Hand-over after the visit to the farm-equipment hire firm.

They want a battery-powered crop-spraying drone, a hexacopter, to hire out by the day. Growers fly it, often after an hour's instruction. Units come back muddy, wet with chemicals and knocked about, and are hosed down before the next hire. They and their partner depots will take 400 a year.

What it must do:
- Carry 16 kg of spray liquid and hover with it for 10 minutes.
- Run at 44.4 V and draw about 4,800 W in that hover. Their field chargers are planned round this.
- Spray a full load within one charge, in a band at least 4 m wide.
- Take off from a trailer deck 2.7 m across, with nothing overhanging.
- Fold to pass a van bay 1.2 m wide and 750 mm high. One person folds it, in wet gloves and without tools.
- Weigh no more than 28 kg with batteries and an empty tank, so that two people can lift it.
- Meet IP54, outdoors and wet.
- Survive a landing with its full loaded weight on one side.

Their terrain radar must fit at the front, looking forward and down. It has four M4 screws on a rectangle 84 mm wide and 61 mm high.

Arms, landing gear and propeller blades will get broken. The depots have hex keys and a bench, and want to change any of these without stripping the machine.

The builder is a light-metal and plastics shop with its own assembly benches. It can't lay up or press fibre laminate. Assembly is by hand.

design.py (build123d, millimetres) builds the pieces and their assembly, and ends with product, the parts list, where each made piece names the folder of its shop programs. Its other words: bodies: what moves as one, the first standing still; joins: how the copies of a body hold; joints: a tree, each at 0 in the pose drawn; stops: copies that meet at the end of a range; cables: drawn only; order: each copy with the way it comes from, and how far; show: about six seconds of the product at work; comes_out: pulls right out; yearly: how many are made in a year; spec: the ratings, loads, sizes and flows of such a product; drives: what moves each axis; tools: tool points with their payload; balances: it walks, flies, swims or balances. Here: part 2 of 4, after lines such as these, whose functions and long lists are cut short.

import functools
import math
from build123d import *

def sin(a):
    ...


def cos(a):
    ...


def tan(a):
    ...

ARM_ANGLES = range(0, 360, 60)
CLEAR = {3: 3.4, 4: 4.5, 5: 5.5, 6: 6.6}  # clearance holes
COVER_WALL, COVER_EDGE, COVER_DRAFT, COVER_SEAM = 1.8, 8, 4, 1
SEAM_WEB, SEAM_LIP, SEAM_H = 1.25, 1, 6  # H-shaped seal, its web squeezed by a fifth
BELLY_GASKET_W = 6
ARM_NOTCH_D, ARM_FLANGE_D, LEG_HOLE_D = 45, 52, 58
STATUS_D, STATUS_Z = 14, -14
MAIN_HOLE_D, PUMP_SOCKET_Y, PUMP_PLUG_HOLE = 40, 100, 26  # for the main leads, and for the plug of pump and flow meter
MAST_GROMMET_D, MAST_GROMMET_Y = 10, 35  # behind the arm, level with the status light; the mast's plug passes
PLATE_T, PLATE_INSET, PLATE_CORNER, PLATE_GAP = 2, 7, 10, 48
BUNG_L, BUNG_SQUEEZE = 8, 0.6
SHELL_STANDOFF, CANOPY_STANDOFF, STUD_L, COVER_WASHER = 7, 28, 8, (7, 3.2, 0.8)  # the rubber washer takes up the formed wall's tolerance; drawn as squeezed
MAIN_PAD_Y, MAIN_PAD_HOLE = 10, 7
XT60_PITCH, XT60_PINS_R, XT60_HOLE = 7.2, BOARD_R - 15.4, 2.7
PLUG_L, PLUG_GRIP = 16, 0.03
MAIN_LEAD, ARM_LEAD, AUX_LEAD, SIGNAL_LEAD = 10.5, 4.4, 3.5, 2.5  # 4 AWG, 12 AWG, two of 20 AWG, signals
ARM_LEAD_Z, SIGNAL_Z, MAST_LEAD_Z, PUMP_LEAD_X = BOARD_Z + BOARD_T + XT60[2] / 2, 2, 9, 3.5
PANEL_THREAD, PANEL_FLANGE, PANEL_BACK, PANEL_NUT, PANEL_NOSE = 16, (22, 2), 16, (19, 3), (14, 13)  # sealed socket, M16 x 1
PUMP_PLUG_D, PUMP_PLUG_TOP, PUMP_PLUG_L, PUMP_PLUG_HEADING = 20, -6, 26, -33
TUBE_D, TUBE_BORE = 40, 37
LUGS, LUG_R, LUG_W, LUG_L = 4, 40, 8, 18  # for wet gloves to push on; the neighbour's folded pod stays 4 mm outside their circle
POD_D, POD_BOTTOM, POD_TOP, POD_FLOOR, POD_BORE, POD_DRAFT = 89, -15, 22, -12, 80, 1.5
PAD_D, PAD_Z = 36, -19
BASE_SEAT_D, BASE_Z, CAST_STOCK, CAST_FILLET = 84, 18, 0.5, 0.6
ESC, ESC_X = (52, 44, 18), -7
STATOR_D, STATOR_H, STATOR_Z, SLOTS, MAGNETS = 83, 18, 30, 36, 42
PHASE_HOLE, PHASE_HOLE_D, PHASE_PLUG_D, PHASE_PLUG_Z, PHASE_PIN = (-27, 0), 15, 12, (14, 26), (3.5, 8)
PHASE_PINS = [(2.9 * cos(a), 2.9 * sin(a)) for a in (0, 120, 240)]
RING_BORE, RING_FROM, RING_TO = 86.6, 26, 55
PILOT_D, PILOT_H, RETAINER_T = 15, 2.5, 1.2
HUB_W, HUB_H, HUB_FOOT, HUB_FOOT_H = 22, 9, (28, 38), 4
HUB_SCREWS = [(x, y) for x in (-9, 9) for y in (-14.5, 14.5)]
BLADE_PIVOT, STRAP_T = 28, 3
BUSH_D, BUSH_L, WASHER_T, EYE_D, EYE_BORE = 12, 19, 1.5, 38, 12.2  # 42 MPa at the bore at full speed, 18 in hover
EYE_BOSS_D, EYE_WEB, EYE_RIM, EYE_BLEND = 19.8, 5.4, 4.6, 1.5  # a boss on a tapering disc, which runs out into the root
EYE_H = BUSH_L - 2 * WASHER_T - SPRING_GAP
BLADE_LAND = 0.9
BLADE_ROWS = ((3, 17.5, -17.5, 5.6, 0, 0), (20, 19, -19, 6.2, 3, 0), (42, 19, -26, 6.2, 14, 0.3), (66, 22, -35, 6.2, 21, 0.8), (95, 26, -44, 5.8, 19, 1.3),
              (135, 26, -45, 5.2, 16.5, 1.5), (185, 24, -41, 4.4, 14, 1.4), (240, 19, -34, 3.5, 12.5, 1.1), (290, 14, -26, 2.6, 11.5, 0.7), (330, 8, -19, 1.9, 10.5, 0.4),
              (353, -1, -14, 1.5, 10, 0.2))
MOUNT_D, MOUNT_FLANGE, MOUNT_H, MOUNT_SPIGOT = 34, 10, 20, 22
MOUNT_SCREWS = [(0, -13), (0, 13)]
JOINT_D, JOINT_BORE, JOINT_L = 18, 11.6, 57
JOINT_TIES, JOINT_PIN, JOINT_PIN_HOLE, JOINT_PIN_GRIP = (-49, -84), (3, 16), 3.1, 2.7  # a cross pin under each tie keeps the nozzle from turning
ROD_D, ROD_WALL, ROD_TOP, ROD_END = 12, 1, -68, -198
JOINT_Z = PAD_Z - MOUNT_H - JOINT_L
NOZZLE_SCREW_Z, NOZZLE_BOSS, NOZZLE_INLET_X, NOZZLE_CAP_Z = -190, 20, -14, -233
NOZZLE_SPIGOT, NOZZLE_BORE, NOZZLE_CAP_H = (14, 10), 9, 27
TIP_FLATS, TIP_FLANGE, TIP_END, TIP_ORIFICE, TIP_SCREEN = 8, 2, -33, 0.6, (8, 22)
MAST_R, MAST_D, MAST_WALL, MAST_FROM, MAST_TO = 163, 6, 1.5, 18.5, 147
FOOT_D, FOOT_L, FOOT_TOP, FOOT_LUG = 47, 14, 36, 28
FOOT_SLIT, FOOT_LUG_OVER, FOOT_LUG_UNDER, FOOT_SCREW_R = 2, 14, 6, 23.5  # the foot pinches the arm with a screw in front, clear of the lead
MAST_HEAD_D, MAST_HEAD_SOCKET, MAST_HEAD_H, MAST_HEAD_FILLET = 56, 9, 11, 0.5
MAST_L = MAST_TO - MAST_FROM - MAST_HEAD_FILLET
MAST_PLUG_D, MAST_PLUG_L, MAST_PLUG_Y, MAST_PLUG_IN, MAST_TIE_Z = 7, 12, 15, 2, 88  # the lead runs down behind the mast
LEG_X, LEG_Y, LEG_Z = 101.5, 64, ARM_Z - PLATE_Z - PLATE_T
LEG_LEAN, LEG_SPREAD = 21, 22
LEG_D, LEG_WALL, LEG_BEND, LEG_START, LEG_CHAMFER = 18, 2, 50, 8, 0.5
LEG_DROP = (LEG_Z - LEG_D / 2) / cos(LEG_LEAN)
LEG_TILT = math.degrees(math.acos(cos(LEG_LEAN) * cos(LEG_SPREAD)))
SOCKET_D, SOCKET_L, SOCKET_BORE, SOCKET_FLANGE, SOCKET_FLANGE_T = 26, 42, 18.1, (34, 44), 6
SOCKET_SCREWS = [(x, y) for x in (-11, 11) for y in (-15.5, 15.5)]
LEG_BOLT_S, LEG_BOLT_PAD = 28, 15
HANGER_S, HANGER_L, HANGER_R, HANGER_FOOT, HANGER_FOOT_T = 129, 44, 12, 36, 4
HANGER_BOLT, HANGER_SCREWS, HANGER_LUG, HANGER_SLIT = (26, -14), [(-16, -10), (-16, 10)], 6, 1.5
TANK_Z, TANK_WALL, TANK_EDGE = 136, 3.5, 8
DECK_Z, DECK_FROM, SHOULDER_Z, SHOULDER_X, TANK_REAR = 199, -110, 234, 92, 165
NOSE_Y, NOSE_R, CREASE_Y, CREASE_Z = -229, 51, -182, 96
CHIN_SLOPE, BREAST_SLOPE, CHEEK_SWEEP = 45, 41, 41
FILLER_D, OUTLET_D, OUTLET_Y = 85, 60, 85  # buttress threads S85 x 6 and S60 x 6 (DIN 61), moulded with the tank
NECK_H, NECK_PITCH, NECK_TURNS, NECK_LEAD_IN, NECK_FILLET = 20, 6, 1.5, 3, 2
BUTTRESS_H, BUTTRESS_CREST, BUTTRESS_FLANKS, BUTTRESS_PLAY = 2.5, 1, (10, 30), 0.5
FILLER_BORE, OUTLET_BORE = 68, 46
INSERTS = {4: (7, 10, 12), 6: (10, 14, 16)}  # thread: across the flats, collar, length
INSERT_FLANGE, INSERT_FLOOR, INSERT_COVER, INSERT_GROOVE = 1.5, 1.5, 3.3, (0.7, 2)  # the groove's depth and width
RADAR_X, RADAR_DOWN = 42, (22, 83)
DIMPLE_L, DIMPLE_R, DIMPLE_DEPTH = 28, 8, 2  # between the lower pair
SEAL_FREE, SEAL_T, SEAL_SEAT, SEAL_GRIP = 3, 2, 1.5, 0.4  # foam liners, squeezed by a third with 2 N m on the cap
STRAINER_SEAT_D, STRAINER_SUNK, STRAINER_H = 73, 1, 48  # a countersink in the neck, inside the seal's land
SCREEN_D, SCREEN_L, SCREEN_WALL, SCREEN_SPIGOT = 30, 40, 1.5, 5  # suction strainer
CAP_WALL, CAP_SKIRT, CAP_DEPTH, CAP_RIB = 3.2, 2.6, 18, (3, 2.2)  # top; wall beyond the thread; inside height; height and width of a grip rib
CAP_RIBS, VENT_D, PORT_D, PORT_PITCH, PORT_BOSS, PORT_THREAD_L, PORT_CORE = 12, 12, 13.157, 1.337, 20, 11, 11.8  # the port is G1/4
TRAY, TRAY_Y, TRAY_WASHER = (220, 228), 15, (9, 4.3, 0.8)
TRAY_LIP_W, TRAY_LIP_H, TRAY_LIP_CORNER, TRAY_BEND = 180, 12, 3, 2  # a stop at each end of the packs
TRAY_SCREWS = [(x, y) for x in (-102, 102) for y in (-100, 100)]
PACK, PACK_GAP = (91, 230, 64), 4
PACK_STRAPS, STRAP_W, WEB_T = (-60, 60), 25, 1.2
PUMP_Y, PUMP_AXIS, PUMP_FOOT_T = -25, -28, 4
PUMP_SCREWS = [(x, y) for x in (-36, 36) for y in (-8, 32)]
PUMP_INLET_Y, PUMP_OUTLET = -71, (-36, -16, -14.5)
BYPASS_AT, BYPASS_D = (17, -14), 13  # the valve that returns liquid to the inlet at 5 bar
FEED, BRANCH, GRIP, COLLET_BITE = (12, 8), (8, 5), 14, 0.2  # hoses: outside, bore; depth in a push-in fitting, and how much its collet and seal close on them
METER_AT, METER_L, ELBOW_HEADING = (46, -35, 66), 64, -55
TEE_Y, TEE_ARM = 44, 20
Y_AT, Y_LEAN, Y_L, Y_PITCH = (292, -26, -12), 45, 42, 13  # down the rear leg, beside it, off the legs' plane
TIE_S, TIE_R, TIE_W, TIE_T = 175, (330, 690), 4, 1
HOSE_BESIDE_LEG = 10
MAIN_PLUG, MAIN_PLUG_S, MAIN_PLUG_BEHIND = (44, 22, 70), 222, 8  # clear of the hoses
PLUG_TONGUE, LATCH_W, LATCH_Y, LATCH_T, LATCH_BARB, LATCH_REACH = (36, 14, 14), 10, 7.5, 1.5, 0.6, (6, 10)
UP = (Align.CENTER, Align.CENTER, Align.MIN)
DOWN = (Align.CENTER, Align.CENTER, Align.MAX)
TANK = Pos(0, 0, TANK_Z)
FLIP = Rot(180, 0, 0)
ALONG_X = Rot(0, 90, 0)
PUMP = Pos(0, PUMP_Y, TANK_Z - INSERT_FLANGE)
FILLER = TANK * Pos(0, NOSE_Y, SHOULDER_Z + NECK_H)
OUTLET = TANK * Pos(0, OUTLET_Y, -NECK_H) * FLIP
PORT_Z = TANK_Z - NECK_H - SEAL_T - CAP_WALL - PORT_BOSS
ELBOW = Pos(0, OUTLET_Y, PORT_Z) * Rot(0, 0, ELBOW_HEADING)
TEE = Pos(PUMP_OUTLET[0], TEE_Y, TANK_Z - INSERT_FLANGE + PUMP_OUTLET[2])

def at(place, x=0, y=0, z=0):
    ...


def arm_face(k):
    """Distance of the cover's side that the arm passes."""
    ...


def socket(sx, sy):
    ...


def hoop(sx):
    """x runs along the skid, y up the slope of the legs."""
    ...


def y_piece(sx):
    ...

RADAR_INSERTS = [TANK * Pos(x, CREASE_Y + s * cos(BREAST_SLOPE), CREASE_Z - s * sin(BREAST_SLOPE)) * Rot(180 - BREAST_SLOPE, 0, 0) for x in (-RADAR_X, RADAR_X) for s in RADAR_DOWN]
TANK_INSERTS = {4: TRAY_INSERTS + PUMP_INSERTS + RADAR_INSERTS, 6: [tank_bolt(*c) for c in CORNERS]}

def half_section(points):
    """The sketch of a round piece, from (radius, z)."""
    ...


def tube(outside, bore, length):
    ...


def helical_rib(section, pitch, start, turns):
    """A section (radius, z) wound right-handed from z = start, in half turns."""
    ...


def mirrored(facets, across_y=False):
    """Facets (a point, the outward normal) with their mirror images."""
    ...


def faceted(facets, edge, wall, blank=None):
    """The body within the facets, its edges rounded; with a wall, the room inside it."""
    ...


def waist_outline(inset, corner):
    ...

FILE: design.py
def make_phase_plug():
    """It floats in its grommet, and enters the controller's socket as the motor is set on the pod."""
    (low, high), (pin, length) = PHASE_PLUG_Z, PHASE_PIN
    with BuildPart() as part:
        with Locations((0, 0, low)):
            Cylinder(PHASE_PLUG_D / 2 + 0.1, high - low, align=UP)
            with Locations(*PHASE_PINS):
                Cylinder((pin + PLUG_GRIP) / 2, length, align=DOWN)
        chamfer(part.edges().group_by(Axis.Z)[0], 0.8)
    return part.part


def make_magnet_ring():
    with BuildPart() as part:
        add(tube(POD_D, RING_BORE, RING_TO - RING_FROM))
        with Locations((0, 0, STATOR_Z - RING_FROM)), PolarLocations(STATOR_D / 2 + 0.4, MAGNETS):
            Box(1.6, 5, STATOR_H, align=(Align.MIN, Align.CENTER, Align.MIN))
    return part.part


def make_speed_controller():
    """Potted on its heat plate; two capacitors and the phase socket stand out of the resin."""
    with BuildPart() as part:
        with BuildSketch():
            RectangleRounded(*ESC[:2], 5)
        extrude(amount=ESC[2])
        chamfer(part.edges().group_by(Axis.Z)[-1], 1)
        with Locations((6, -14, ESC[2]), (6, 14, ESC[2])):
            Cylinder(6.25, 26, rotation=(0, 90, 0))
        with Locations((PHASE_HOLE[0] - ESC_X, 0, PHASE_PLUG_Z[0] - POD_FLOOR - 0.5)):
            Cylinder(PHASE_PLUG_D / 2 - 0.1, PHASE_PIN[1] + 2, align=DOWN)
            with Locations(*PHASE_PINS):
                Hole(PHASE_PIN[0] / 2, PHASE_PIN[1])
    return part.part


# ---------------------------------------------------------------- propeller
def hub_outline():
    with BuildSketch() as sketch:
        SlotCenterToCenter(2 * BLADE_PIVOT, HUB_W)
        RectangleRounded(*HUB_FOOT, 4)
        fillet(sketch.vertices().filter_by(lambda v: abs(abs(v.X) - HUB_FOOT[0] / 2) + abs(abs(v.Y) - HUB_W / 2) < 0.01), 3.5)
    return sketch.sketch


def make_propeller_hub():
    with BuildPart() as part:
        extrude(hub_outline(), amount=HUB_FOOT_H)
        with BuildSketch():
            SlotCenterToCenter(2 * BLADE_PIVOT, HUB_W)
        extrude(amount=HUB_H)
        Hole(PILOT_D / 2)
        with Locations(*HUB_SCREWS):
            Hole(CLEAR[3] / 2)
        with Locations((-BLADE_PIVOT, 0), (BLADE_PIVOT, 0)):
            Hole(5 / 2)
    return part.part


def make_hub_strap():
    with BuildPart() as part:
        with BuildSketch():
            SlotCenterToCenter(2 * BLADE_PIVOT, HUB_W)
        extrude(amount=STRAP_T)
        with Locations((-BLADE_PIVOT, 0), (BLADE_PIVOT, 0)):
            Hole(5.3 / 2)
    return part.part


CHORD_SHARES = [1 - cos(a) for a in range(0, 91, 15)]


def camber_line(hand, s, lead, trail, thick, pitch, camber):
    """The middle of a section, from its leading edge, for a blade that turns anticlockwise (hand 1) or clockwise (-1)."""
    return [Vector(s, hand * y, y * tan(pitch) + 4 * u * (1 - u) * camber) for u in CHORD_SHARES for y in [lead + (trail - lead) * u]]


def aerofoil(hand, row):
    halves = [Vector(0, 0, BLADE_LAND / 2 + 1.3 * math.sqrt(u) * (1 - u) * (row[3] - BLADE_LAND)) for u in CHORD_SHARES]
    upper, lower = [[middle + half * side for middle, half in zip(camber_line(hand, *row), halves)] for side in (1, -1)]
    steps = list(range(len(halves)))
    return Face(Wire([Edge.make_spline(upper, parameters=steps), Edge.make_line(upper[-1], lower[-1]), Edge.make_spline(lower[::-1], parameters=steps), Edge.make_line(lower[0], upper[0])]))


def blade(hand):
    with BuildPart() as part:
        loft([aerofoil(hand, row) for row in BLADE_ROWS])
        with BuildSketch(Plane.XZ) as eye:
            upper = [(EYE_D / 2 - 0.1, EYE_RIM / 2), (EYE_BOSS_D / 2 + 0.2, EYE_WEB / 2), (EYE_BOSS_D / 2, EYE_H / 2), (0, EYE_H / 2)]
            Polygon(*[(r, -z) for r, z in upper[::-1]], (EYE_D / 2, 0), *upper, align=None)
            fillet(eye.vertices().filter_by(lambda v: abs(abs(v.Y) - EYE_WEB / 2) < 0.01), EYE_BLEND)
        revolve()
        Hole(EYE_BORE / 2)
    return part.part


def make_blade_ccw():
    return blade(1)


def make_blade_cw():
    return blade(-1)


# ---------------------------------------------------------------- spray rods and masts
MOUNT_OUTSIDE = [(ROD_D / 2 - 1, -MOUNT_H - MOUNT_SPIGOT), (ROD_D / 2, 2 - MOUNT_H - MOUNT_SPIGOT), (ROD_D / 2, -MOUNT_H), (JOINT_D / 2, -MOUNT_H), (JOINT_D / 2 + 0.8, -MOUNT_FLANGE),
                 (MOUNT_D / 2 - 0.8, -MOUNT_FLANGE), (MOUNT_D / 2, 0)]


def make_rod_mount():
    with BuildPart() as part:
        revolve(half_section([(0, -MOUNT_H - MOUNT_SPIGOT), *MOUNT_OUTSIDE, (0, 0)]))
        with Locations(*MOUNT_SCREWS):
            Hole(CLEAR[3] / 2)
        with Locations(Pos(0, 0, JOINT_TIES[0] - PAD_Z) * Rot(90, 0, 0)):
            Hole(JOINT_PIN_HOLE / 2)
    return part.part


def make_rod_joint():
    with BuildPart() as part:
        add(tube(JOINT_D, JOINT_BORE, JOINT_L))
        with Locations(*[Pos(0, 0, z - JOINT_Z) * Rot(90, 0, 0) for z in JOINT_TIES]):
            Hole(JOINT_PIN_GRIP / 2)
    return part.part


def make_drop_rod():
    with BuildPart() as part:
        add(tube(ROD_D, ROD_D - 2 * ROD_WALL, ROD_TOP - ROD_END))
        with Locations(Pos(0, 0, NOZZLE_SCREW_Z - ROD_END) * Rot(90, 0, 0)):
            Hole(3.2 / 2)
        with Locations(Pos(0, 0, JOINT_TIES[1] - ROD_END) * Rot(90, 0, 0)):
            Hole(JOINT_PIN_HOLE / 2)
    return part.part


def make_nozzle_body():
    """Socket for the rod, inlet for an 8 mm hose, diaphragm anti-drip valve at the side, bayonet spigot below."""
    valve = Pos(0, 0, ROD_END - 16) * Rot(0, -90, 0)
    r, end = NOZZLE_SPIGOT[0] / 2, NOZZLE_CAP_Z - NOZZLE_SPIGOT[1]
    with BuildPart() as part:
        revolve(half_section([(0, end), (r, end), (r, ROD_END - 6), (8.5, ROD_END - 3), (8.5, ROD_END + 17), (0, ROD_END + 17)]))
        with Locations(Pos(0, 0, NOZZLE_SCREW_Z) * Rot(90, 0, 0)):
            Cylinder(4, NOZZLE_BOSS)
        with Locations(valve):
            Cylinder(11, 20, align=UP)
            Cone(11, 8, 38, align=UP)
        with Locations(valve * Pos(0, 0, 21)):
            Cylinder(15, 10, align=UP)
            with PolarLocations(15, 6):
                Cylinder(3, 10, align=UP)
        with Locations((NOZZLE_INLET_X, 0, ROD_END - 16)):
            Cylinder(6, 28, align=UP)
            Cylinder(BRANCH[0] / 2, 28, align=UP, mode=Mode.SUBTRACT)
        with Locations(valve):
            Cylinder(2.5, 18, align=UP, mode=Mode.SUBTRACT)
        with Locations((0, 0, ROD_END - 14)):
            Cylinder(3, 40, align=DOWN, mode=Mode.SUBTRACT)
        with Locations((0, 0, end)):
            Cylinder(NOZZLE_BORE / 2, TIP_SCREEN[1] + 1, align=UP, mode=Mode.SUBTRACT)
        with Locations((0, 0, ROD_END)):
            Cylinder(ROD_D / 2 + 0.05, 20, align=UP, mode=Mode.SUBTRACT)
        with Locations(Pos(0, 0, NOZZLE_SCREW_Z) * Rot(90, 0, 0)):
            Cylinder(CLEAR[3] / 2, NOZZLE_BOSS, mode=Mode.SUBTRACT)
    return part.part


TIP_TOP = -NOZZLE_SPIGOT[1] - TIP_FLANGE
TIP_FLANGE_D = NOZZLE_SPIGOT[0] - 0.4


def make_nozzle_cap():
    """The bayonet cap traps tip and strainer. Its hexagon seat keys the tip in steps of 60 degrees, as the arms are set."""
    r, floor = NOZZLE_SPIGOT[0] / 2 - PLUG_GRIP, TIP_TOP - TIP_FLANGE
    with BuildPart() as part:
        revolve(half_section([(r, 0), (10, 0), (13.5, -8), (13.5, -15), (9, -25), (7.5, -NOZZLE_CAP_H), (0, -NOZZLE_CAP_H), (0, floor), (r, floor)]))
        with BuildSketch(Plane.YZ):
            with Locations((-14.5, -14), (14.5, -14)):
                RectangleRounded(11, 18, 4)
        extrude(amount=2, both=True)
        with BuildSketch():
            RegularPolygon(TIP_FLATS / 2 + 0.05, 6, major_radius=False)
        extrude(amount=-NOZZLE_CAP_H, mode=Mode.SUBTRACT)
    return part.part


def make_nozzle_tip():
    """The slot, and with it the fan, lies along x: across the line of flight."""
    r = TIP_FLATS / 2 - 0.1
    with BuildPart() as part:
        with BuildSketch(Plane.XY.offset(TIP_TOP)):
            RegularPolygon(TIP_FLATS / 2, 6, major_radius=False)
        extrude(amount=-NOZZLE_CAP_H - TIP_TOP)
        revolve(half_section([(0, TIP_TOP), (TIP_FLANGE_D / 2, TIP_TOP), (TIP_FLANGE_D / 2, TIP_TOP - TIP_FLANGE), (r, TIP_TOP - TIP_FLANGE), (r, TIP_END + 1), (r - 1, TIP_END), (0, TIP_END)]))
        revolve(half_section([(0, TIP_TOP), (2.5, TIP_TOP), (2.5, TIP_END + 4), (TIP_ORIFICE / 2, TIP_END + 2), (TIP_ORIFICE / 2, TIP_END), (0, TIP_END)]), mode=Mode.SUBTRACT)
        with Locations((0, 0, TIP_END)):
            Box(2 * TIP_FLATS, 1.2, 2, mode=Mode.SUBTRACT)
    return part.part


def make_tip_strainer():
    """Its flange seals in the cap."""
    (d, length), r, top = TIP_SCREEN, NOZZLE_SPIGOT[0] / 2, -NOZZLE_SPIGOT[1]
    with BuildPart() as part:
        revolve(half_section([(d / 2 - 1, TIP_TOP), (r, TIP_TOP), (r, top), (d / 2, top), (d / 2, top + length), (0, top + length), (0, top + length - 1), (d / 2 - 1, top + length - 1)]))
        with Locations((0, 0, top + 2)), PolarLocations(d / 2, 4):
            Box(4, 3, length - 4, align=UP, mode=Mode.SUBTRACT)
    return part.part


def mast_foot_outline():
    with BuildSketch() as sketch:
        Circle(FOOT_D / 2)
        Rectangle(FOOT_L, FOOT_TOP, align=(Align.CENTER, Align.MIN))
        with Locations((0, -FOOT_LUG_UNDER)):
            Rectangle(FOOT_LUG, FOOT_LUG_UNDER + FOOT_LUG_OVER, align=Align.MIN)
        fillet(sketch.vertices().filter_by(lambda v: abs(math.hypot(v.X, v.Y) - FOOT_D / 2) < 0.01 and abs(v.Y) > 1), 3.5)
        Circle(TUBE_D / 2 + 0.1, mode=Mode.SUBTRACT)
    return sketch.sketch


def make_mast_foot():
    """z runs along the arm, y up."""
    with BuildPart() as part:
        extrude(mast_foot_outline(), amount=FOOT_L / 2, both=True)
        Cylinder((MAST_D + 0.1) / 2, FOOT_TOP + 1, rotation=(-90, 0, 0), align=UP, mode=Mode.SUBTRACT)
        with Locations((FOOT_SCREW_R, 0)):
            Box(FOOT_LUG, FOOT_SLIT, FOOT_L, mode=Mode.SUBTRACT)
            Cylinder(CLEAR[3] / 2, FOOT_LUG_OVER, rotation=(-90, 0, 0), align=UP, mode=Mode.SUBTRACT)
            Cylinder(3 / 2, FOOT_D / 2, rotation=(90, 0, 0), align=UP, mode=Mode.SUBTRACT)
    return part.part


def make_mast():
    return tube(MAST_D, MAST_D - 2 * MAST_WALL, MAST_L)


MAST_HEAD_ROOM = [(MAST_D / 2 - MAST_WALL, 0), (MAST_D / 2 - MAST_WALL + 0.1, 2), (7, 2), (MAST_HEAD_D / 2 - 3.5, MAST_HEAD_H - 3), (MAST_HEAD_D / 2 - 2, MAST_HEAD_H - 3), (MAST_HEAD_D / 2 - 1.9, MAST_HEAD_H)]


def make_mast_head():
    """A shallow dish; z = 0 is the floor of its socket."""
    r, seat = MAST_HEAD_D / 2, MAST_D / 2 + 0.05
    outside = [(seat, 0), (seat + 0.1, -MAST_HEAD_SOCKET), (5, -MAST_HEAD_SOCKET), (5.4, -2), (8, 0.2), (r - 1.5, MAST_HEAD_H - 4.8), (r - 0.1, MAST_HEAD_H - 3.4), (r, MAST_HEAD_H)]
    with BuildPart() as part:
        with BuildSketch(Plane.XZ) as sketch:
            with BuildLine():
                Polyline(*outside, *MAST_HEAD_ROOM[::-1], close=True)
            make_face()
            fillet(sketch.vertices().filter_by(lambda v: v.X > seat - 0.01 and -MAST_HEAD_SOCKET < v.Y < MAST_HEAD_H), MAST_HEAD_FILLET)
        revolve()
        with Locations((0, MAST_PLUG_Y)):
            Hole(MAST_PLUG_D / 2 + 0.5)
    return part.part


def make_satellite_receiver():
    with BuildPart() as part:
        revolve(half_section([(0, -3.5), (10, -3.5), (10, 0), (MAST_HEAD_D / 2 - 2.7, 0), (MAST_HEAD_D / 2 - 2.2, 0.5), (MAST_HEAD_D / 2 - 2.2, 3), (6, 4), (5, 10), (3, 11), (0, 11)]))
        with Locations((0, MAST_PLUG_Y)):
            Cylinder(MAST_PLUG_D / 2, MAST_PLUG_IN, align=UP, mode=Mode.SUBTRACT)
    return part.part


def make_mast_plug():
    """z = 0 is the receiver's underside."""
    r = (MAST_PLUG_D + PLUG_GRIP) / 2
    with BuildPart() as part:
        revolve(half_section([(0, MAST_PLUG_IN), (r - 0.4, MAST_PLUG_IN), (r, MAST_PLUG_IN - 0.4), (r, 3 - MAST_PLUG_L), (r - 1.5, -MAST_PLUG_L), (0, -MAST_PLUG_L)]))
    return part.part


# ---------------------------------------------------------------- landing gear
SOCKET_FACE = Plane((0, 0, 0), x_dir=(cos(LEG_TILT), 0, -sin(LEG_TILT)), z_dir=(sin(LEG_TILT), 0, cos(LEG_TILT)))


SOCKET_CORE = [(7.5, 1 - LEG_START), (7, 10), (0, 10)]


def socket_blank():
    """z runs up the leg; the flange lies aslant."""
    with BuildPart() as pad:
        with BuildSketch(Plane.XY.offset(5)):
            RectangleRounded(10, 2 * (LEG_BOLT_PAD + (LEG_BOLT_S + 1) * tan(1)), 1.5)
        extrude(amount=-LEG_BOLT_S - 11, taper=1)
    with BuildPart() as part:
        with BuildSketch(Plane.XY.offset(14)):
            RectangleRounded(*SOCKET_FLANGE, 6)
        extrude(amount=-34, taper=1)
        split(bisect_by=SOCKET_FACE.offset(-SOCKET_FLANGE_T))
        with Locations((0, 0, -SOCKET_L)):
            Cone(SOCKET_D / 2 - 1, SOCKET_D / 2, SOCKET_L + 10, align=UP)
        add(pad.part)
        pad_sides = part.edges(Select.NEW)
        split(bisect_by=SOCKET_FACE, keep=Keep.BOTTOM)
        under_flange = part.faces().filter_by(SOCKET_FACE).sort_by(Axis(SOCKET_FACE.origin, SOCKET_FACE.z_dir))[0]
        fillet(under_flange.inner_wires()[0].edges() + pad_sides.filter_by(lambda e: e.center().Z < -2 * SOCKET_FLANGE_T), CAST_FILLET)
    return part.part


def make_leg_socket():
    with BuildPart() as part:
        add(socket_blank())
        revolve(half_section([(0, -SOCKET_L), (SOCKET_BORE / 2, -SOCKET_L), (SOCKET_BORE / 2, -LEG_START), *SOCKET_CORE]), mode=Mode.SUBTRACT)
        with Locations(SOCKET_FACE), Locations(*SOCKET_SCREWS):
            Hole(4 / 2, 10)
        with Locations(Pos(0, 0, -LEG_BOLT_S) * Rot(90, 0, 0)):
            Cylinder(4 / 2, 20, align=UP, mode=Mode.SUBTRACT)
            Cylinder(CLEAR[4] / 2, 20, align=DOWN, mode=Mode.SUBTRACT)
    return part.part


HOOP_CORNERS = [(s * (LEG_Y + drop * tan(LEG_SPREAD)), -drop) for s, drop in ((-1, LEG_START * cos(LEG_SPREAD)), (-1, LEG_DROP), (1, LEG_DROP), (1, LEG_START * cos(LEG_SPREAD)))]
HOOP_BOLTS = [hoop(1).inverse() * socket(1, sy) * Pos(0, 0, -LEG_BOLT_S) * Rot(90, 0, 0) for sy in (-1, 1)]


def make_landing_hoop():
    with BuildPart() as part:
        with BuildLine() as path:
            FilletPolyline(*HOOP_CORNERS, radius=LEG_BEND)
        with BuildSketch(Plane(path.line @ 0, z_dir=path.line % 0)):
            Circle(LEG_D / 2)
            Circle(LEG_D / 2 - LEG_WALL, mode=Mode.SUBTRACT)
        sweep()
        chamfer(part.edges().filter_by(GeomType.CIRCLE).filter_by(lambda e: e.radius == LEG_D / 2 and e.arc_center.Y > -LEG_START), LEG_CHAMFER)
        with Locations(*HOOP_BOLTS):
            Cylinder(CLEAR[4] / 2, 2 * LEG_D, mode=Mode.SUBTRACT)
    return part.part


def hanger_section(hand):
    with BuildSketch() as sketch:
        Circle(HANGER_R)
        with Locations((hand * HANGER_FOOT / 2, HANGER_FOOT_T / 2 - HANGER_R)):
            Rectangle(HANGER_FOOT, HANGER_FOOT_T)
        with Locations((-hand * 14.5, 0)):
            RectangleRounded(12, 2 * HANGER_LUG, 1)
        fillet(sketch.vertices().filter_by(lambda v: abs(v.Y - HANGER_FOOT_T + HANGER_R) < 0.01), 1.5)
        Circle(LEG_D / 2, mode=Mode.SUBTRACT)
    return sketch.sketch


def tank_hanger(hand):
    with BuildPart() as part:
        extrude(hanger_section(hand), amount=HANGER_L / 2, both=True)
        with Locations((-hand * 15, 0)):
            Box(20, HANGER_SLIT, HANGER_L, mode=Mode.SUBTRACT)
        with Locations(Pos(hand * HANGER_BOLT[0], 0, HANGER_BOLT[1]) * Rot(90, 0, 0)):
            Hole(CLEAR[6] / 2)
        with Locations(*[Pos(hand * x, 0, z) * Rot(90, 0, 0) for x, z in HANGER_SCREWS]):
            Cylinder(4 / 2, 10, align=UP, mode=Mode.SUBTRACT)
            Cylinder(CLEAR[4] / 2, 10, align=DOWN, mode=Mode.SUBTRACT)
    return part.part


def make_tank_hanger_right():
    return tank_hanger(1)


def make_tank_hanger_left():
    return tank_hanger(-1)


# ---------------------------------------------------------------- tank
def dimple(r):
    with BuildPart() as part:
        with BuildSketch():
            SlotCenterToCenter(DIMPLE_L, 2 * r)
            split(bisect_by=Plane.XZ)
        revolve(axis=Axis.X)
    return part.part


@functools.cache
def tank_body(wall):
    """The closed moulding; with a wall, the room inside it."""
    side = ((LEG_X - (HANGER_R + INSERT_FLANGE) / cos(LEG_LEAN), 0, LEG_Z - TANK_Z), (cos(LEG_LEAN), 0, sin(LEG_LEAN)))
    cheek = ((NOSE_R, -200, 0), (sin(CHEEK_SWEEP), -cos(CHEEK_SWEEP), 0))
    chin, breast = [((0, CREASE_Y, CREASE_Z), (0, -sin(a), -cos(a))) for a in (CHIN_SLOPE, BREAST_SLOPE)]
    underside = [((0, 0, 0), (0, 0, -1)), ((60, 0, 0), (sin(21), 0, -cos(21))), ((176, 0, 92), (sin(57), 0, -cos(57))), ((116, -144, 63), (0.58, -0.22, -0.78))]
    tail = [((0, TANK_REAR, 0), (0, 1, 0)), ((176, 105, 0), (1, 1, 0)), ((0, TANK_REAR, 45), (0, 1, -1))]
    shoulder = [((0, 0, SHOULDER_Z), (0, 0, 1)), ((SHOULDER_X, 0, SHOULDER_Z), (1, 0, 1)), ((0, DECK_FROM, DECK_Z), (0, 1, 1)), ((0, 0, DECK_Z - 30), (0, 0, -1))]
    with BuildPart() as nose:
        with BuildSketch(Plane.XY.offset(CREASE_Z - 20)):
            with Locations((0, NOSE_Y + 30)):
                SlotCenterToCenter(60, 2 * (NOSE_R - TANK_EDGE), rotation=90)
        extrude(amount=SHOULDER_Z - TANK_EDGE - CREASE_Z + 20)
    with BuildPart() as part:
        add(faceted(mirrored([side, cheek, chin, breast, *underside, *tail, ((0, 0, DECK_Z), (0, 0, 1))]), TANK_EDGE, wall))
        add(faceted(mirrored([side, cheek, *shoulder]), TANK_EDGE, wall))
        add(faceted(mirrored([chin, ((0, CREASE_Y + 8, 0), (0, 1, 0))]), TANK_EDGE, wall, nose.part))
        for y in PACK_STRAPS:  # channels for the straps, which also stiffen the deck
            with BuildSketch(Plane.YZ):
                with Locations((TRAY_Y + y, DECK_Z - 3 - wall)):
                    Trapezoid(STRAP_W + 45 + 0.5 * wall, 10, 30, align=(Align.CENTER, Align.MAX), rotation=180)
            extrude(amount=200, both=True, mode=Mode.SUBTRACT)
        with Locations(TANK.inverse() * RADAR_INSERTS[1] * Pos(RADAR_X, 0, DIMPLE_R - DIMPLE_DEPTH)):
            add(dimple(DIMPLE_R + wall), mode=Mode.SUBTRACT)
    return part.part


def buttress(root, crest, start, turns):
    """A right-hand rib from the radius root to the radius crest, which rises from z = start. On a neck its steep flank looks down, in a cap up."""
    sunk = root + math.copysign(0.3, root - crest)
    steep, slack = [(abs(crest - sunk)) * tan(a) for a in BUTTRESS_FLANKS]
    below, above = (steep, slack) if crest > root else (slack, steep)
    return helical_rib([(sunk, -below), (crest, 0), (crest, BUTTRESS_CREST), (sunk, BUTTRESS_CREST + above)], NECK_PITCH, start, turns)


NECK_THREAD_Z = -NECK_LEAD_IN - NECK_TURNS * NECK_PITCH
NECKS = ((TANK.inverse() * FILLER, FILLER_D, FILLER_BORE), (TANK.inverse() * OUTLET, OUTLET_D, OUTLET_BORE))


def neck(thread, wall):
    """Shut, as it is moulded; z = 0 is its mouth. With a wall, the room inside it."""
    r, blend, foot = thread / 2 - BUTTRESS_H - wall, NECK_FILLET + wall, -NECK_H - wall
    with BuildPart() as part:
        with BuildSketch(Plane.XZ):
            with BuildLine():
                Polyline((r + blend, foot), (r + blend, foot - 1), (0, foot - 1), (0, -wall), (r, -wall), (r, foot + blend))
                RadiusArc((r, foot + blend), (r + blend, foot), -blend)
            make_face()
        revolve()
        if not wall:
            add(buttress(r, thread / 2, NECK_THREAD_Z, NECK_TURNS))
    return part.part


@functools.cache
def tank_moulding(wall):
    with BuildPart() as part:
        add(tank_body(wall))
        for place, thread, _ in NECKS:
            add(place * neck(thread, wall))
    return part.part


def insert_blank(thread):
    """A hexagon against turning, grooved against pulling out; z = 0 is the tank's skin, and the collar stands proud of it."""
    flats, collar, length = INSERTS[thread]
    deep, wide = INSERT_GROOVE
    with BuildPart() as part:
        with BuildSketch():
            RegularPolygon(flats / 2, 6, major_radius=False)
        extrude(amount=INSERT_FLANGE - length)
        with Locations((0, 0, -length / 2 - wide)):
            add(tube(2 * flats, flats - 2 * deep, wide), mode=Mode.SUBTRACT)
        Cylinder(collar / 2, INSERT_FLANGE, align=UP)
    return part.part


def insert_boss(thread):
    """The wall that builds up over an insert, and its foot."""
    flats, _, length = INSERTS[thread]
    with BuildPart() as part:
        for cover, height, taper in ((INSERT_COVER, length - INSERT_FLANGE + INSERT_COVER - TANK_WALL / 2, 0), (INSERT_COVER + 2.6, 2.8, 45)):
            with BuildSketch(Plane.XY.offset(-TANK_WALL / 2)):
                RegularPolygon(flats / 2, 6, major_radius=False)
                offset(amount=cover)
            extrude(amount=-height, taper=taper)
        fillet(part.edges().group_by(Axis.Z)[0], INSERT_COVER - 0.5)
    return part.part


def at_inserts(shape):
    return [TANK.inverse() * place * each for thread, places in TANK_INSERTS.items() for each in [shape(thread)] for place in places]


def make_tank():
    """The blind inserts are bolted into the mould and the wall closes over them; only the two necks are opened."""
    with BuildPart() as part:
        add(tank_moulding(0))
        add(tank_moulding(TANK_WALL), mode=Mode.SUBTRACT)
        add(at_inserts(insert_boss))
        add(at_inserts(insert_blank), mode=Mode.SUBTRACT)
        with Locations(NECKS[0][0]):
            CounterSinkHole(FILLER_BORE / 2, STRAINER_SEAT_D / 2, 2 * TANK_WALL, 90)
        with Locations(NECKS[1][0]):
            Hole(OUTLET_BORE / 2, 2 * TANK_WALL)
    return part.part


def seal_size(thread, bore):
    return thread - 2 * BUTTRESS_H + SEAL_GRIP, bore


def screw_cap(thread):
    """z = 0 is the inside of its top; the skirt runs to -z. Its rib bears under the neck's."""
    r, seat = thread / 2 + BUTTRESS_PLAY, thread / 2 - BUTTRESS_H
    bears = NECK_THREAD_Z - SEAL_T - BUTTRESS_CREST - (BUTTRESS_H - BUTTRESS_PLAY) * tan(BUTTRESS_FLANKS[0]) - 0.05
    with BuildPart() as part:
        with BuildSketch(Plane.XY.offset(-CAP_DEPTH)) as sketch:
            Circle(r + CAP_SKIRT)
            with PolarLocations(r + CAP_SKIRT, CAP_RIBS):
                Rectangle(2 * CAP_RIB[0], CAP_RIB[1])
            fillet(sketch.vertices(), 0.8)
        extrude(amount=CAP_DEPTH + CAP_WALL)
        fillet(part.edges().group_by(Axis.Z)[-1], 0.4)
        revolve(half_section([(0, 0), (seat, 0), (seat, -SEAL_SEAT), (r, -SEAL_SEAT), (r, -CAP_DEPTH), (0, -CAP_DEPTH)]), mode=Mode.SUBTRACT)
        add(buttress(r, seat + BUTTRESS_PLAY, bears, NECK_TURNS))
    return part.part


def make_filler_cap():
    with BuildPart() as part:
        add(screw_cap(FILLER_D))
        with Locations((0, 0, CAP_WALL)):
            add(tube(FILLER_D, FILLER_D - 4, 1))
            with PolarLocations(FILLER_D / 2 - 15, CAP_RIBS // 2):
                Box(28, CAP_RIB[1], 1, align=UP)
        Hole(VENT_D / 2)
    return part.part


def make_outlet_cap():
    with BuildPart() as part:
        add(screw_cap(OUTLET_D))
        with Locations((0, 0, CAP_WALL)):
            Cone(PORT_D / 2 + 3, PORT_D / 2 + 2.7, PORT_BOSS, align=UP)
        Cylinder((SCREEN_D + PLUG_GRIP) / 2 - SCREEN_WALL, SCREEN_SPIGOT, align=DOWN)
        Cylinder(SCREEN_D / 2 - 2 * SCREEN_WALL, SCREEN_SPIGOT, align=DOWN, mode=Mode.SUBTRACT)
        Hole(PORT_CORE / 2)
        with Locations((0, 0, CAP_WALL + PORT_BOSS)):
            Hole(PORT_D / 2, PORT_THREAD_L)  # G1/4
    return part.part


SEALS = {"filler": seal_size(FILLER_D, FILLER_BORE), "outlet": seal_size(OUTLET_D, OUTLET_BORE)}


def make_filler_seal():
    return tube(*SEALS["filler"], SEAL_FREE)


def make_outlet_seal():
    return tube(*SEALS["outlet"], SEAL_FREE)


# The gauze in the windows of all three strainers is left out
def make_strainer():
    rim, r = STRAINER_SEAT_D / 2 - STRAINER_SUNK, FILLER_BORE / 2 - 0.5
    with BuildPart() as part:
        revolve(half_section([(0, -STRAINER_H), (r - 3.5, -STRAINER_H), (r, r - STRAINER_SEAT_D / 2), (rim, -STRAINER_SUNK), (r - 1, -STRAINER_SUNK), (r - 4.5, 1 - STRAINER_H), (0, 1 - STRAINER_H)]))
        with Locations((0, 0, -STRAINER_H)), GridLocations(8, 8, 5, 5):
            Box(6, 6, 4, mode=Mode.SUBTRACT)
        with Locations((0, 0, 4 - STRAINER_H)), PolarLocations(r - 2, 8):
            Box(12, 16, STRAINER_H / 2, align=UP, mode=Mode.SUBTRACT)
    return part.part


def make_suction_strainer():
    """It stands on the outlet cap's spigot, and comes out with the cap."""
    with BuildPart() as part:
        Cylinder(SCREEN_D / 2, SCREEN_L, align=DOWN)
        Cylinder(SCREEN_D / 2 - SCREEN_WALL, SCREEN_L - SCREEN_WALL, align=DOWN, mode=Mode.SUBTRACT)
        with Locations((0, 0, -SCREEN_SPIGOT - 1)), PolarLocations(SCREEN_D / 2, 6):
            Box(8, 10, SCREEN_L - SCREEN_SPIGOT - 4, align=DOWN, mode=Mode.SUBTRACT)
    return part.part


def make_vent():
    with BuildPart() as part:
        r = VENT_D / 2
        revolve(half_section([(r - 1.2, -CAP_WALL - 3), (r - 0.2, -CAP_WALL - 3), (r + 0.4, -CAP_WALL), (r, -CAP_WALL), (r, 0), (11, 0), (10, 2), (0, 2.5), (0, 1), (r - 1.2, 1)]))
    return part.part


STRAP_SLOT_X = PACK[0] + (PACK_GAP + WEB_T) / 2


def tray_floor():
    with BuildSketch() as sketch:
        RectangleRounded(*TRAY, 8)
        with Locations(*[(s * STRAP_SLOT_X, y) for s in (-1, 1) for y in PACK_STRAPS]):
            SlotCenterToCenter(STRAP_W + 1, 4, rotation=90, mode=Mode.SUBTRACT)
        for s in (-1, 1):
            with Locations((s * 44, 0)), GridLocations(0, 20, 1, 9):
                SlotOverall(66, 9, rotation=s * 30, mode=Mode.SUBTRACT)
        with Locations(*TRAY_SCREWS):
            Circle(CLEAR[5] / 2, mode=Mode.SUBTRACT)
    return sketch.sketch


def make_battery_tray():
    outer = TRAY_BEND + PLATE_T
    with BuildPart() as part:
        with BuildSketch(Plane.YZ):
            with Locations((0, TRAY_LIP_H)):
                RectangleRounded(TRAY[1] + 2 * outer, 2 * TRAY_LIP_H, outer)
                RectangleRounded(TRAY[1] + 2 * TRAY_BEND, 2 * (TRAY_LIP_H - PLATE_T), TRAY_BEND, mode=Mode.SUBTRACT)
                Rectangle(2 * TRAY[1], TRAY_LIP_H, align=(Align.CENTER, Align.MIN), mode=Mode.SUBTRACT)
            Rectangle(TRAY[1], TRAY_LIP_H, mode=Mode.SUBTRACT)
        extrude(amount=TRAY_LIP_W / 2, both=True)
        fillet(part.edges().filter_by(Axis.Y).group_by(Axis.Z)[-1], TRAY_LIP_CORNER)
        extrude(tray_floor(), amount=PLATE_T)
    return part.part


# ---------------------------------------------------------------- bought units
PACK_SOCKET = Pos(0, PACK[1] / 2, 36) * Rot(90, 0, 0)


def plug_body(side):
    with BuildPart() as part:
        with BuildSketch():
            RectangleRounded(*MAIN_PLUG[:2], 4)
        extrude(amount=side * MAIN_PLUG[2] / 2)
        chamfer(part.edges().group_by(Axis.Z)[-1 if side > 0 else 0], 1)
    return part.part


def socket_room():
    """For a power plug's tongue, which lies off centre and so goes in one way only, and for its latch."""
    catch, end = LATCH_REACH
    with BuildPart() as room:
        with Locations((0, -2)):
            Box(*PLUG_TONGUE, align=UP)
        Box(LATCH_W + 1, LATCH_Y + LATCH_T + 0.1, end + 1, align=(Align.CENTER, Align.MIN, Align.MIN))
        with Locations((0, 0, catch - 0.1)):
            Box(LATCH_W + 1, MAIN_PLUG[1] / 2, end - catch + 1.1, align=(Align.CENTER, Align.MIN, Align.MIN))
    return room.part


def make_power_plug():
    """For the packs and the isolator; it goes in along z, and a thumb frees its latch."""
    (catch, end), back, root, (w, t, length) = LATCH_REACH, LATCH_Y + LATCH_T, 10 - MAIN_PLUG[2] / 2, PLUG_TONGUE
    with BuildPart() as part:
        add(plug_body(-1))
        with Locations((0, LATCH_Y - 2)):
            Box(LATCH_W + 2, MAIN_PLUG[1], -root, align=(Align.CENTER, Align.MIN, Align.MAX), mode=Mode.SUBTRACT)
        with Locations((0, -2)):
            Box(w + PLUG_GRIP, t, length, align=UP)
        chamfer(part.edges().group_by(Axis.Z)[-1], 0.8)
        with BuildSketch(Plane.YZ):
            Polygon((LATCH_Y, root), (back, root), (back, -9), (MAIN_PLUG[1] / 2, -7), (MAIN_PLUG[1] / 2, -2), (back, -2), (back, catch), (back + LATCH_BARB, catch), (back - 0.5, end), (LATCH_Y, end), align=None)
        extrude(amount=LATCH_W / 2, both=True)
    return part.part

def make_main_socket():
    """Tied to the leg."""
    with BuildPart() as part:
        add(plug_body(1))
        add(socket_room(), mode=Mode.SUBTRACT)
    return part.part


def make_battery_pack():
    with BuildPart() as part:
        Box(*PACK, align=UP)
        fillet(part.edges(), 4)
        add(PACK_SOCKET * socket_room(), mode=Mode.SUBTRACT)
    return part.part


def make_battery_strap():
    with BuildPart() as part:
        with BuildSketch(Plane.XZ):
            with Locations((0, (PACK[2] - PLATE_T) / 2)):
                RectangleRounded(2 * STRAP_SLOT_X + WEB_T, PACK[2] + PLATE_T + 2 * WEB_T, 0.3 + WEB_T)
                RectangleRounded(2 * STRAP_SLOT_X - WEB_T, PACK[2] + PLATE_T, 0.3, mode=Mode.SUBTRACT)
        extrude(amount=STRAP_W / 2, both=True)
    return part.part


def board_socket(size):
    """Its mouth lies at the origin and faces +x."""
    length, width, height = size
    with BuildPart() as part:
        Box(length, width, height, align=(Align.MAX, Align.CENTER, Align.MIN))
        with Locations((0, 0, height / 2)):
            Box(7, width - 2, height - 2, align=(Align.MAX, Align.CENTER, Align.CENTER), mode=Mode.SUBTRACT)
    return part.part


def lead_plug(size):
    _, width, height = size
    with BuildPart() as part:
        Box(PLUG_L, width, height, align=(Align.MIN, Align.CENTER, Align.MIN))
        with Locations((0, 0, height / 2)):
            Box(7, width - 2 + PLUG_GRIP, height - 2 + PLUG_GRIP, align=(Align.MAX, Align.CENTER, Align.CENTER))
        chamfer(part.edges().filter_by(Axis.X).group_by(Axis.Y)[0], 1.5)
    return part.part


def make_pump_socket():
    """z = 0 is the bottom plate's underside; the leads are potted in its back."""
    (flange, t), (nose, length), r = PANEL_FLANGE, PANEL_NOSE, PANEL_THREAD / 2
    with BuildPart() as part:
        revolve(half_section([(0, -length), (nose / 2 - 0.5, -length), (nose / 2, 0.5 - length), (nose / 2, PUMP_PLUG_TOP), (r, PUMP_PLUG_TOP), (r, PLATE_T), (flange / 2, PLATE_T), (flange / 2, PLATE_T + t),
                              (r, PLATE_T + t), (r, PLATE_T + PANEL_BACK), (0, PLATE_T + PANEL_BACK)]))
    return part.part


def make_socket_nut():
    with BuildPart() as part:
        with BuildSketch():
            RegularPolygon(PANEL_NUT[0] / 2, 6, major_radius=False)
        extrude(amount=-PANEL_NUT[1])
        Hole(PANEL_THREAD / 2)
    return part.part


PUMP_PLUG_OUTLET = (18, 0, PUMP_PLUG_TOP - PUMP_PLUG_L + 6.5)


def make_pump_plug():
    """Angled, with a bayonet ring."""
    with BuildPart() as part:
        with Locations((0, 0, PUMP_PLUG_TOP)):
            Cylinder(PUMP_PLUG_D / 2 - 2, PUMP_PLUG_L, align=DOWN)
            Cylinder(PUMP_PLUG_D / 2, PUMP_PLUG_L / 2, align=DOWN)
            Hole((PANEL_NOSE[0] - PLUG_GRIP) / 2, PANEL_NOSE[1] + PUMP_PLUG_TOP + 0.5)
        with Locations(Pos(PUMP_PLUG_OUTLET) * ALONG_X):
            Cylinder(6, PUMP_PLUG_OUTLET[0], align=DOWN)
    return part.part


def module(size):
    """A cased board on its adhesive pad, with a socket in each side."""
    with BuildPart() as part:
        with BuildSketch():
            RectangleRounded(*size[:2], 3)
        extrude(amount=size[2])
        chamfer(part.edges().group_by(Axis.Z)[-1], 1)
        with Locations(*[(s * size[0] / 2, 0, 8) for s in (-1, 1)]):
            Box(2, size[1] - 10, 7, mode=Mode.SUBTRACT)
    return part.part


def make_status_light():
    with BuildPart() as part:
        r = STATUS_D / 2
        revolve(half_section([(0, -14), (r, -14), (r, -COVER_WALL - 4), (r + 0.4, -COVER_WALL - 0.2), (r, -COVER_WALL - 0.2), (r, 0), (9.5, 0), (9, 2), (5, 3.5), (0, 4)]))
    return part.part


PUMP_SHAFT = Pos(0, 0, PUMP_AXIS) * Rot(-90, 0, 0)


def make_pump_case():
    """Foot, motor, valve head with its inlet and the bypass valve's cap in front and its outlet at the side; z = 0 lies on the tank's inserts."""
    (x, y, z), inlet, outlet = PUMP_OUTLET, (FEED[0] - COLLET_BITE) / 2, (BRANCH[0] - COLLET_BITE) / 2
    with BuildPart() as part:
        with BuildSketch():
            with Locations((0, 12)):
                RectangleRounded(86, 56, 6)
        extrude(amount=-PUMP_FOOT_T)
        with Locations((0, 12, -PUMP_FOOT_T)):
            Box(30, 56, 6, align=DOWN)
        with Locations(PUMP_SHAFT * Pos(0, 0, -15)):
            Cylinder(26, 75, align=UP)
        with BuildSketch(Plane.XZ.offset(15)):
            with Locations((0, PUMP_AXIS)):
                RectangleRounded(58, 54, 16)
                with Locations((-32, -8), (32, -8), (-14, -22), (14, -22)):
                    Circle(6)
            with Locations((x + 3, z), (-x - 3, z)):
                RectangleRounded(20, 16, 7)
        extrude(amount=40)
        with Locations(PUMP_SHAFT * Pos(0, 0, -55)):
            Cone(14, 20, 4, align=DOWN)
            Cylinder(9, -55 - PUMP_INLET_Y, align=DOWN)
        with BuildSketch(Plane.XZ.offset(50)):
            with Locations(BYPASS_AT):
                RegularPolygon(BYPASS_D / 2, 6, major_radius=False)
        extrude(amount=13)
        with Locations(*PUMP_SCREWS):
            Hole(CLEAR[4] / 2)
        revolve(PUMP_SHAFT * half_section([(0, PUMP_INLET_Y), (inlet, PUMP_INLET_Y), (inlet, PUMP_INLET_Y + GRIP), (FEED[1] / 2, PUMP_INLET_Y + GRIP), (FEED[1] / 2, -48), (20, -48), (20, -42), (0, -42)]),
                axis=Axis((0, 0, PUMP_AXIS), (0, 1, 0)), mode=Mode.SUBTRACT)
        with Locations(Pos(x, -45, z) * ALONG_X):
            Cylinder(BRANCH[1] / 2, 30, align=UP, mode=Mode.SUBTRACT)
        with Locations(Pos(x, y + 1, z) * Rot(90, 0, 0)):
            Cylinder(outlet, GRIP + 1, align=UP, mode=Mode.SUBTRACT)
            Cylinder(BRANCH[1] / 2, 32, align=UP, mode=Mode.SUBTRACT)
        with Locations(PUMP_SHAFT):
            add(pump_rotor_body(0.5), mode=Mode.SUBTRACT)
    return part.part


def pump_rotor_body(gap):
    with BuildPart() as part:
        with Locations((0, 0, -35)):
            Cylinder(4 + gap / 20, 95, align=UP)
        with Locations((0, 0, 22)):
            Cylinder(15 + gap, 40 + 2 * gap)
        with Locations((0 if gap else 1.5, 0, -26)):
            Cylinder(11 + 4 * gap, 8 + 2 * gap)
    return part.part


def make_pump_rotor():
    """Shaft, magnet rotor and the eccentric that works the diaphragm."""
    return pump_rotor_body(0)


def fitting(ports, hose):
    """A push-in fitting; each port runs from its place along z for its length."""
    with BuildPart() as part:
        for place, length in ports:
            with Locations(place):
                Cylinder(hose[0] / 2 + 2, length - 3, align=UP)
            with Locations(place * Pos(0, 0, length)):
                Cylinder(hose[0] / 2 + 1, 4, align=DOWN)
                Cylinder(hose[0] / 2 + 2.3, 1.5, align=DOWN)
        for place, length in ports:
            with Locations(place):
                Cylinder(hose[1] / 2, length, align=UP, mode=Mode.SUBTRACT)
            with Locations(place * Pos(0, 0, length)):
                Cylinder((hose[0] - COLLET_BITE) / 2, GRIP, align=DOWN, mode=Mode.SUBTRACT)
    return part.part


ELBOW_DROP, ELBOW_ARM = PORT_Z - METER_AT[2], 26


def make_outlet_elbow():
    with BuildPart() as part:
        with Locations((0, 0, -ELBOW_DROP)):
            add(fitting([(ALONG_X, ELBOW_ARM)], FEED))
        revolve(half_section([(0, 9), (PORT_D / 2, 9), (PORT_D / 2, 0), (7, 0), (7, -ELBOW_DROP + 11), (8.5, -ELBOW_DROP + 9), (8.5, -ELBOW_DROP - 8), (5, -ELBOW_DROP - 13), (0, -ELBOW_DROP - 13)]))
        with BuildSketch():
            RegularPolygon(17 / 2, 6, major_radius=False)
        extrude(amount=-6)
        with Locations((0, 0, -ELBOW_DROP - FEED[1] / 2 - 1)):
            Cylinder(FEED[1] / 2 + 0.2, 50, align=UP, mode=Mode.SUBTRACT)
        with Locations(Pos(0, 0, -ELBOW_DROP) * ALONG_X):
            Cylinder(FEED[1] / 2, ELBOW_ARM, align=UP, mode=Mode.SUBTRACT)
    return part.part


def make_flow_meter():
    """z runs with the flow."""
    with BuildPart() as part:
        add(fitting([(Pos(), METER_L / 2), (FLIP, METER_L / 2)], FEED))
        Cylinder(15, 26)
        with Locations((0, 0, 9)), PolarLocations(15, 4, start_angle=45):
            Cylinder(3, 8)
        Cylinder(11, 16, mode=Mode.SUBTRACT)
        Hole(FEED[1] / 2)
    return part.part


def make_tee():
    with BuildPart() as part:
        add(fitting([(ALONG_X * Pos(0, 0, -1), TEE_ARM + 1), (Rot(0, -90, 0), TEE_ARM), (Rot(90, 0, 0), TEE_ARM)], BRANCH))
        Box(13, 13, 13)
        Box(6, 6, 6, mode=Mode.SUBTRACT)
        Cylinder(BRANCH[1] / 2, 14, rotation=(0, 90, 0), mode=Mode.SUBTRACT)
        Cylinder(BRANCH[1] / 2, 7, rotation=(90, 0, 0), align=UP, mode=Mode.SUBTRACT)
    return part.part


def make_y_piece():
    ports = [(Pos(-Y_PITCH / 2, 0, 0), Y_L / 2), (Pos(Y_PITCH / 2, 0, 0), Y_L / 2), (FLIP, Y_L / 2)]
    with BuildPart() as part:
        with BuildSketch():
            SlotCenterToCenter(Y_PITCH, 12.6)
        extrude(amount=5, both=True)
        add(fitting(ports, BRANCH))
        Box(Y_PITCH + 6, 6, 5, mode=Mode.SUBTRACT)
        for place, length in ports:
            with Locations(place):
                Cylinder(BRANCH[1] / 2, length, align=UP, mode=Mode.SUBTRACT)
    return part.part


COUPLER_L = 32


# The two hoses that meet in it are drawn as one that runs through
def make_coupler():
    with BuildPart() as part:
        add(fitting([(Pos(), COUPLER_L / 2), (FLIP, COUPLER_L / 2)], BRANCH))
        Hole(BRANCH[0] / 2)
    return part.part


def hose_line(corners, radius):
    """About its first end."""
    with BuildLine() as path:
        FilletPolyline(*[Vector(c) - Vector(corners[0]) for c in corners], radius=radius)
    return path.wire()


def hose(corners, size, radius):
    with BuildPart() as part:
        with BuildSketch(Plane((0, 0, 0), z_dir=Vector(corners[1]) - Vector(corners[0]))):
            Circle(size[0] / 2)
            Circle(size[1] / 2, mode=Mode.SUBTRACT)
        sweep(path=hose_line(corners, radius))
    return part.part


METER = Pos(METER_AT) * Rot(90, 0, 0)
PUMP_INLET = at(PUMP, 0, PUMP_INLET_Y + GRIP, PUMP_AXIS)
SUCTION_HOSE = [at(ELBOW, ELBOW_ARM - GRIP, 0, -ELBOW_DROP), at(ELBOW, METER_AT[0] / cos(ELBOW_HEADING), 0, -ELBOW_DROP), at(METER, 0, 0, GRIP - METER_L / 2)]
FEED_HOSE = [at(METER, 0, 0, METER_L / 2 - GRIP), Vector(METER_AT[0], -128, METER_AT[2]), Vector(0, -128, PUMP_INLET.Z), PUMP_INLET]
PRESSURE_HOSE = [at(PUMP, *PUMP_OUTLET) - Vector(0, GRIP, 0), at(TEE, 0, GRIP - TEE_ARM)]
PRESSURE_HOSE_L = (PRESSURE_HOSE[1] - PRESSURE_HOSE[0]).length


def branch_hose(sx):
    return [at(TEE, sx * (TEE_ARM - GRIP)), Vector(sx * 78, TEE_Y, TEE.position.Z), at(y_piece(sx), 0, 0, -Y_L / 2 - 30), at(y_piece(sx), 0, 0, GRIP - Y_L / 2)]


def cable_tie(circles):
    """Drawn tight round (x, y, diameter) of all that it holds."""
    with BuildSketch() as held:
        with BuildLine():
            Polyline(*taut_band(circles), close=True)
        make_face()
    with BuildPart() as part:
        extrude(offset(held.sketch, TIE_T, kind=Kind.INTERSECTION, mode=Mode.PRIVATE), amount=TIE_W / 2, both=True)
        extrude(held.sketch, amount=TIE_W, both=True, mode=Mode.SUBTRACT)
    return part.part


def taut_band(circles, sides=36):
    reach = [(a, max(x * cos(a) + y * sin(a) + d / 2 for x, y, d in circles)) for a in range(0, 360, 360 // sides)]
    return [((r * sin(b) - s * sin(a)) / sin(b - a), (s * cos(a) - r * cos(b)) / sin(b - a)) for (a, r), (b, s) in zip(reach, reach[1:] + reach[:1])]


ARM_HOSE_Z = -(TUBE_D + BRANCH[0]) / 2 - 0.2
LUG_HOSE_Z = -LUG_R - BRANCH[0]  # below the circle of the sleeve's lugs
LEG_HOSES = [Y_AT[1] + s * Y_PITCH / 2 for s in (1, -1)]


def make_arm_tie():
    return cable_tie([(0, 0, TUBE_D), (-ARM_HOSE_Z, 0, BRANCH[0] + 0.4)])


def make_leg_tie():
    return cable_tie([(0, 0, LEG_D), *[(-u, HOSE_BESIDE_LEG, BRANCH[0] + 0.4) for u in LEG_HOSES]])


def make_mast_tie():
    return cable_tie([(0, 0, MAST_D), (0, (MAST_D + SIGNAL_LEAD) / 2 + 0.2, SIGNAL_LEAD + 0.4)])


def make_plug_tie():
    w, t, _ = MAIN_PLUG
    return cable_tie([(0, 0, LEG_D), *[(s * (w / 2 - 4) - MAIN_PLUG_BEHIND, LEG_D / 2 + y, 8) for s in (-1, 1) for y in (4, t - 4)]])


def make_arm_grommet():
    with BuildPart() as part:
        r = TUBE_D / 2 - 0.5
        revolve(half_section([(r, -6), (ARM_NOTCH_D / 2, -6), (ARM_NOTCH_D / 2, 0), (ARM_FLANGE_D / 2, 0), (ARM_FLANGE_D / 2, 2.5), (23, 5), (r, 5)]))
    return part.part


def lead_grommet(d, wall, thick=3, lip=2):
    """For a hole of d in a wall that stands on z = 0."""
    r = d / 2
    with BuildPart() as part:
        revolve(half_section([(r - thick, -lip), (r + lip, -lip), (r + lip, 0), (r, 0), (r, wall), (r + lip, wall), (r + lip, wall + lip), (r - thick, wall + lip)]))
    return part.part


# Pierced smaller than the leads that they grip and seal; drawn as stretched
def blind_grommet(d, wall, leads):
    with BuildPart() as part:
        add(lead_grommet(d, wall))
        Cylinder(d / 2, wall, align=UP)
        for place, lead in leads:
            with Locations(place):
                Hole(lead / 2)
    return part.part


def make_main_grommet():
    return blind_grommet(MAIN_HOLE_D, PLATE_T, [((0, s * MAIN_PAD_Y), MAIN_LEAD) for s in (1, -1)])


def make_mast_grommet():
    return blind_grommet(MAST_GROMMET_D, COVER_WALL + 0.2, [((0, 0), SIGNAL_LEAD)])


def make_arm_bung():
    """Shuts an arm's root round its leads; x runs along the arm."""
    leads = [((s * XT60_PITCH / 2, ARM_LEAD_Z), ARM_LEAD) for s in (1, -1)] + [((0, SIGNAL_Z), SIGNAL_LEAD)]
    with BuildPart() as part:
        with BuildSketch(Plane.YZ):
            Circle((TUBE_BORE + BUNG_SQUEEZE) / 2)
            for place, lead in leads:
                with Locations(place):
                    Circle(lead / 2, mode=Mode.SUBTRACT)
        extrude(amount=BUNG_L)
    return part.part


def waist_band(outer, inner, corner):
    """Between two insets from the waist; corner: the radius at no inset."""
    return waist_outline(outer, corner - outer) - waist_outline(inner, corner - inner)


def seam_seal(k):
    """From one arm's grommet to the next one's."""
    groove = COVER_WALL + 0.25
    with BuildPart() as part:
        extrude(waist_band(-SEAM_LIP, groove + SEAM_LIP, COVER_EDGE), amount=SEAM_H / 2, both=True)
        extrude(waist_band(0, groove, COVER_EDGE), amount=SEAM_H, both=True, mode=Mode.SUBTRACT)
        extrude(waist_band(0, groove, COVER_EDGE), amount=SEAM_WEB / 2, both=True)
        for j, keep in ((k, Keep.TOP), (k + 1, Keep.BOTTOM)):
            with Locations(Rot(0, 0, ARM_ANGLES[j]) * Pos(arm_face(j), 0, 0) * ALONG_X):
                Cylinder(ARM_NOTCH_D / 2, 20, mode=Mode.SUBTRACT)
                Cylinder(ARM_FLANGE_D / 2, 10, align=UP, mode=Mode.SUBTRACT)
            split(bisect_by=Plane((0, 0, 0), z_dir=(-sin(ARM_ANGLES[j]), cos(ARM_ANGLES[j]), 0)), keep=keep)
    return part.part


# Between the bottom plate's rim and the shell, so that the openings for the legs lead only under the plate; drawn as squeezed from 10 to 7
def make_belly_gasket():
    with BuildPart() as part:
        extrude(waist_band(PLATE_INSET, PLATE_INSET + BELLY_GASKET_W, PLATE_INSET + PLATE_CORNER), amount=SHELL_STANDOFF, dir=(0, 0, -1))
    return part.part


def make_pack_spacer():
    with BuildPart() as part:
        Box(PACK_GAP, PACK[1] - 30, PACK[2] - 12)
    return part.part


# ---------------------------------------------------------------- standard parts
def screw(d, length, button=False):
    """ISO 4762, or ISO 7380 with a button head."""
    head, high, key = {3: (5.7, 1.65, 2), 4: (7.6, 2.2, 2.5), 5: (9.5, 2.75, 3)}[d] if button else {3: (5.5, 3, 2.5), 4: (7, 4, 3), 5: (8.5, 5, 4), 6: (10, 6, 5)}[d]
    crown = [(head / 2, 0.15 * high), (0.45 * head, 0.4 * high), (0.6 * key + 0.1, high)] if button else [(head / 2, 0.9 * high), (0.45 * head, high)]
    with BuildPart() as part:
        revolve(half_section([(0, -length), (0.38 * d, -length), (d / 2, 0.12 * d - length), (d / 2, 0), (head / 2, 0), *crown, (0, high)]))
        with BuildSketch(Plane.XY.offset(high)):
            RegularPolygon(key / 2, 6, major_radius=False)
        extrude(amount=-0.55 * high, mode=Mode.SUBTRACT)
    return part.part


def make_lock_nut():
    """ISO 10511 M3."""
    with BuildPart() as part:
        with BuildSketch():
            RegularPolygon(5.5 / 2, 6, major_radius=False)
        extrude(amount=2.4)
        with Locations((0, 0, 2.4)):
            Cone(2.6, 2.2, 1.6, align=UP)
        Hole(3 / 2)
    return part.part


def dowel(d, length):
    with BuildPart() as part:
        Cylinder(d / 2, length, align=UP)
        chamfer(part.edges().filter_by(GeomType.CIRCLE), 0.4)
    return part.part


def standoff(length):
    """Hexagon, M3 stud below z = 0 and M3 thread in the top."""
    with BuildPart() as part:
        with BuildSketch():
            RegularPolygon(6 / 2, 6, major_radius=False)
        extrude(amount=length)
        Cylinder(3 / 2, STUD_L, align=DOWN)
        with Locations((0, 0, length)):
            Cylinder(3 / 2, 5.5, align=DOWN, mode=Mode.SUBTRACT)
    return part.part


def tank_insert(thread):
    with BuildPart() as part:
        add(insert_blank(thread))
        with Locations((0, 0, INSERT_FLANGE)):
            Hole(thread / 2, INSERTS[thread][2] - INSERT_FLOOR)
    return part.part
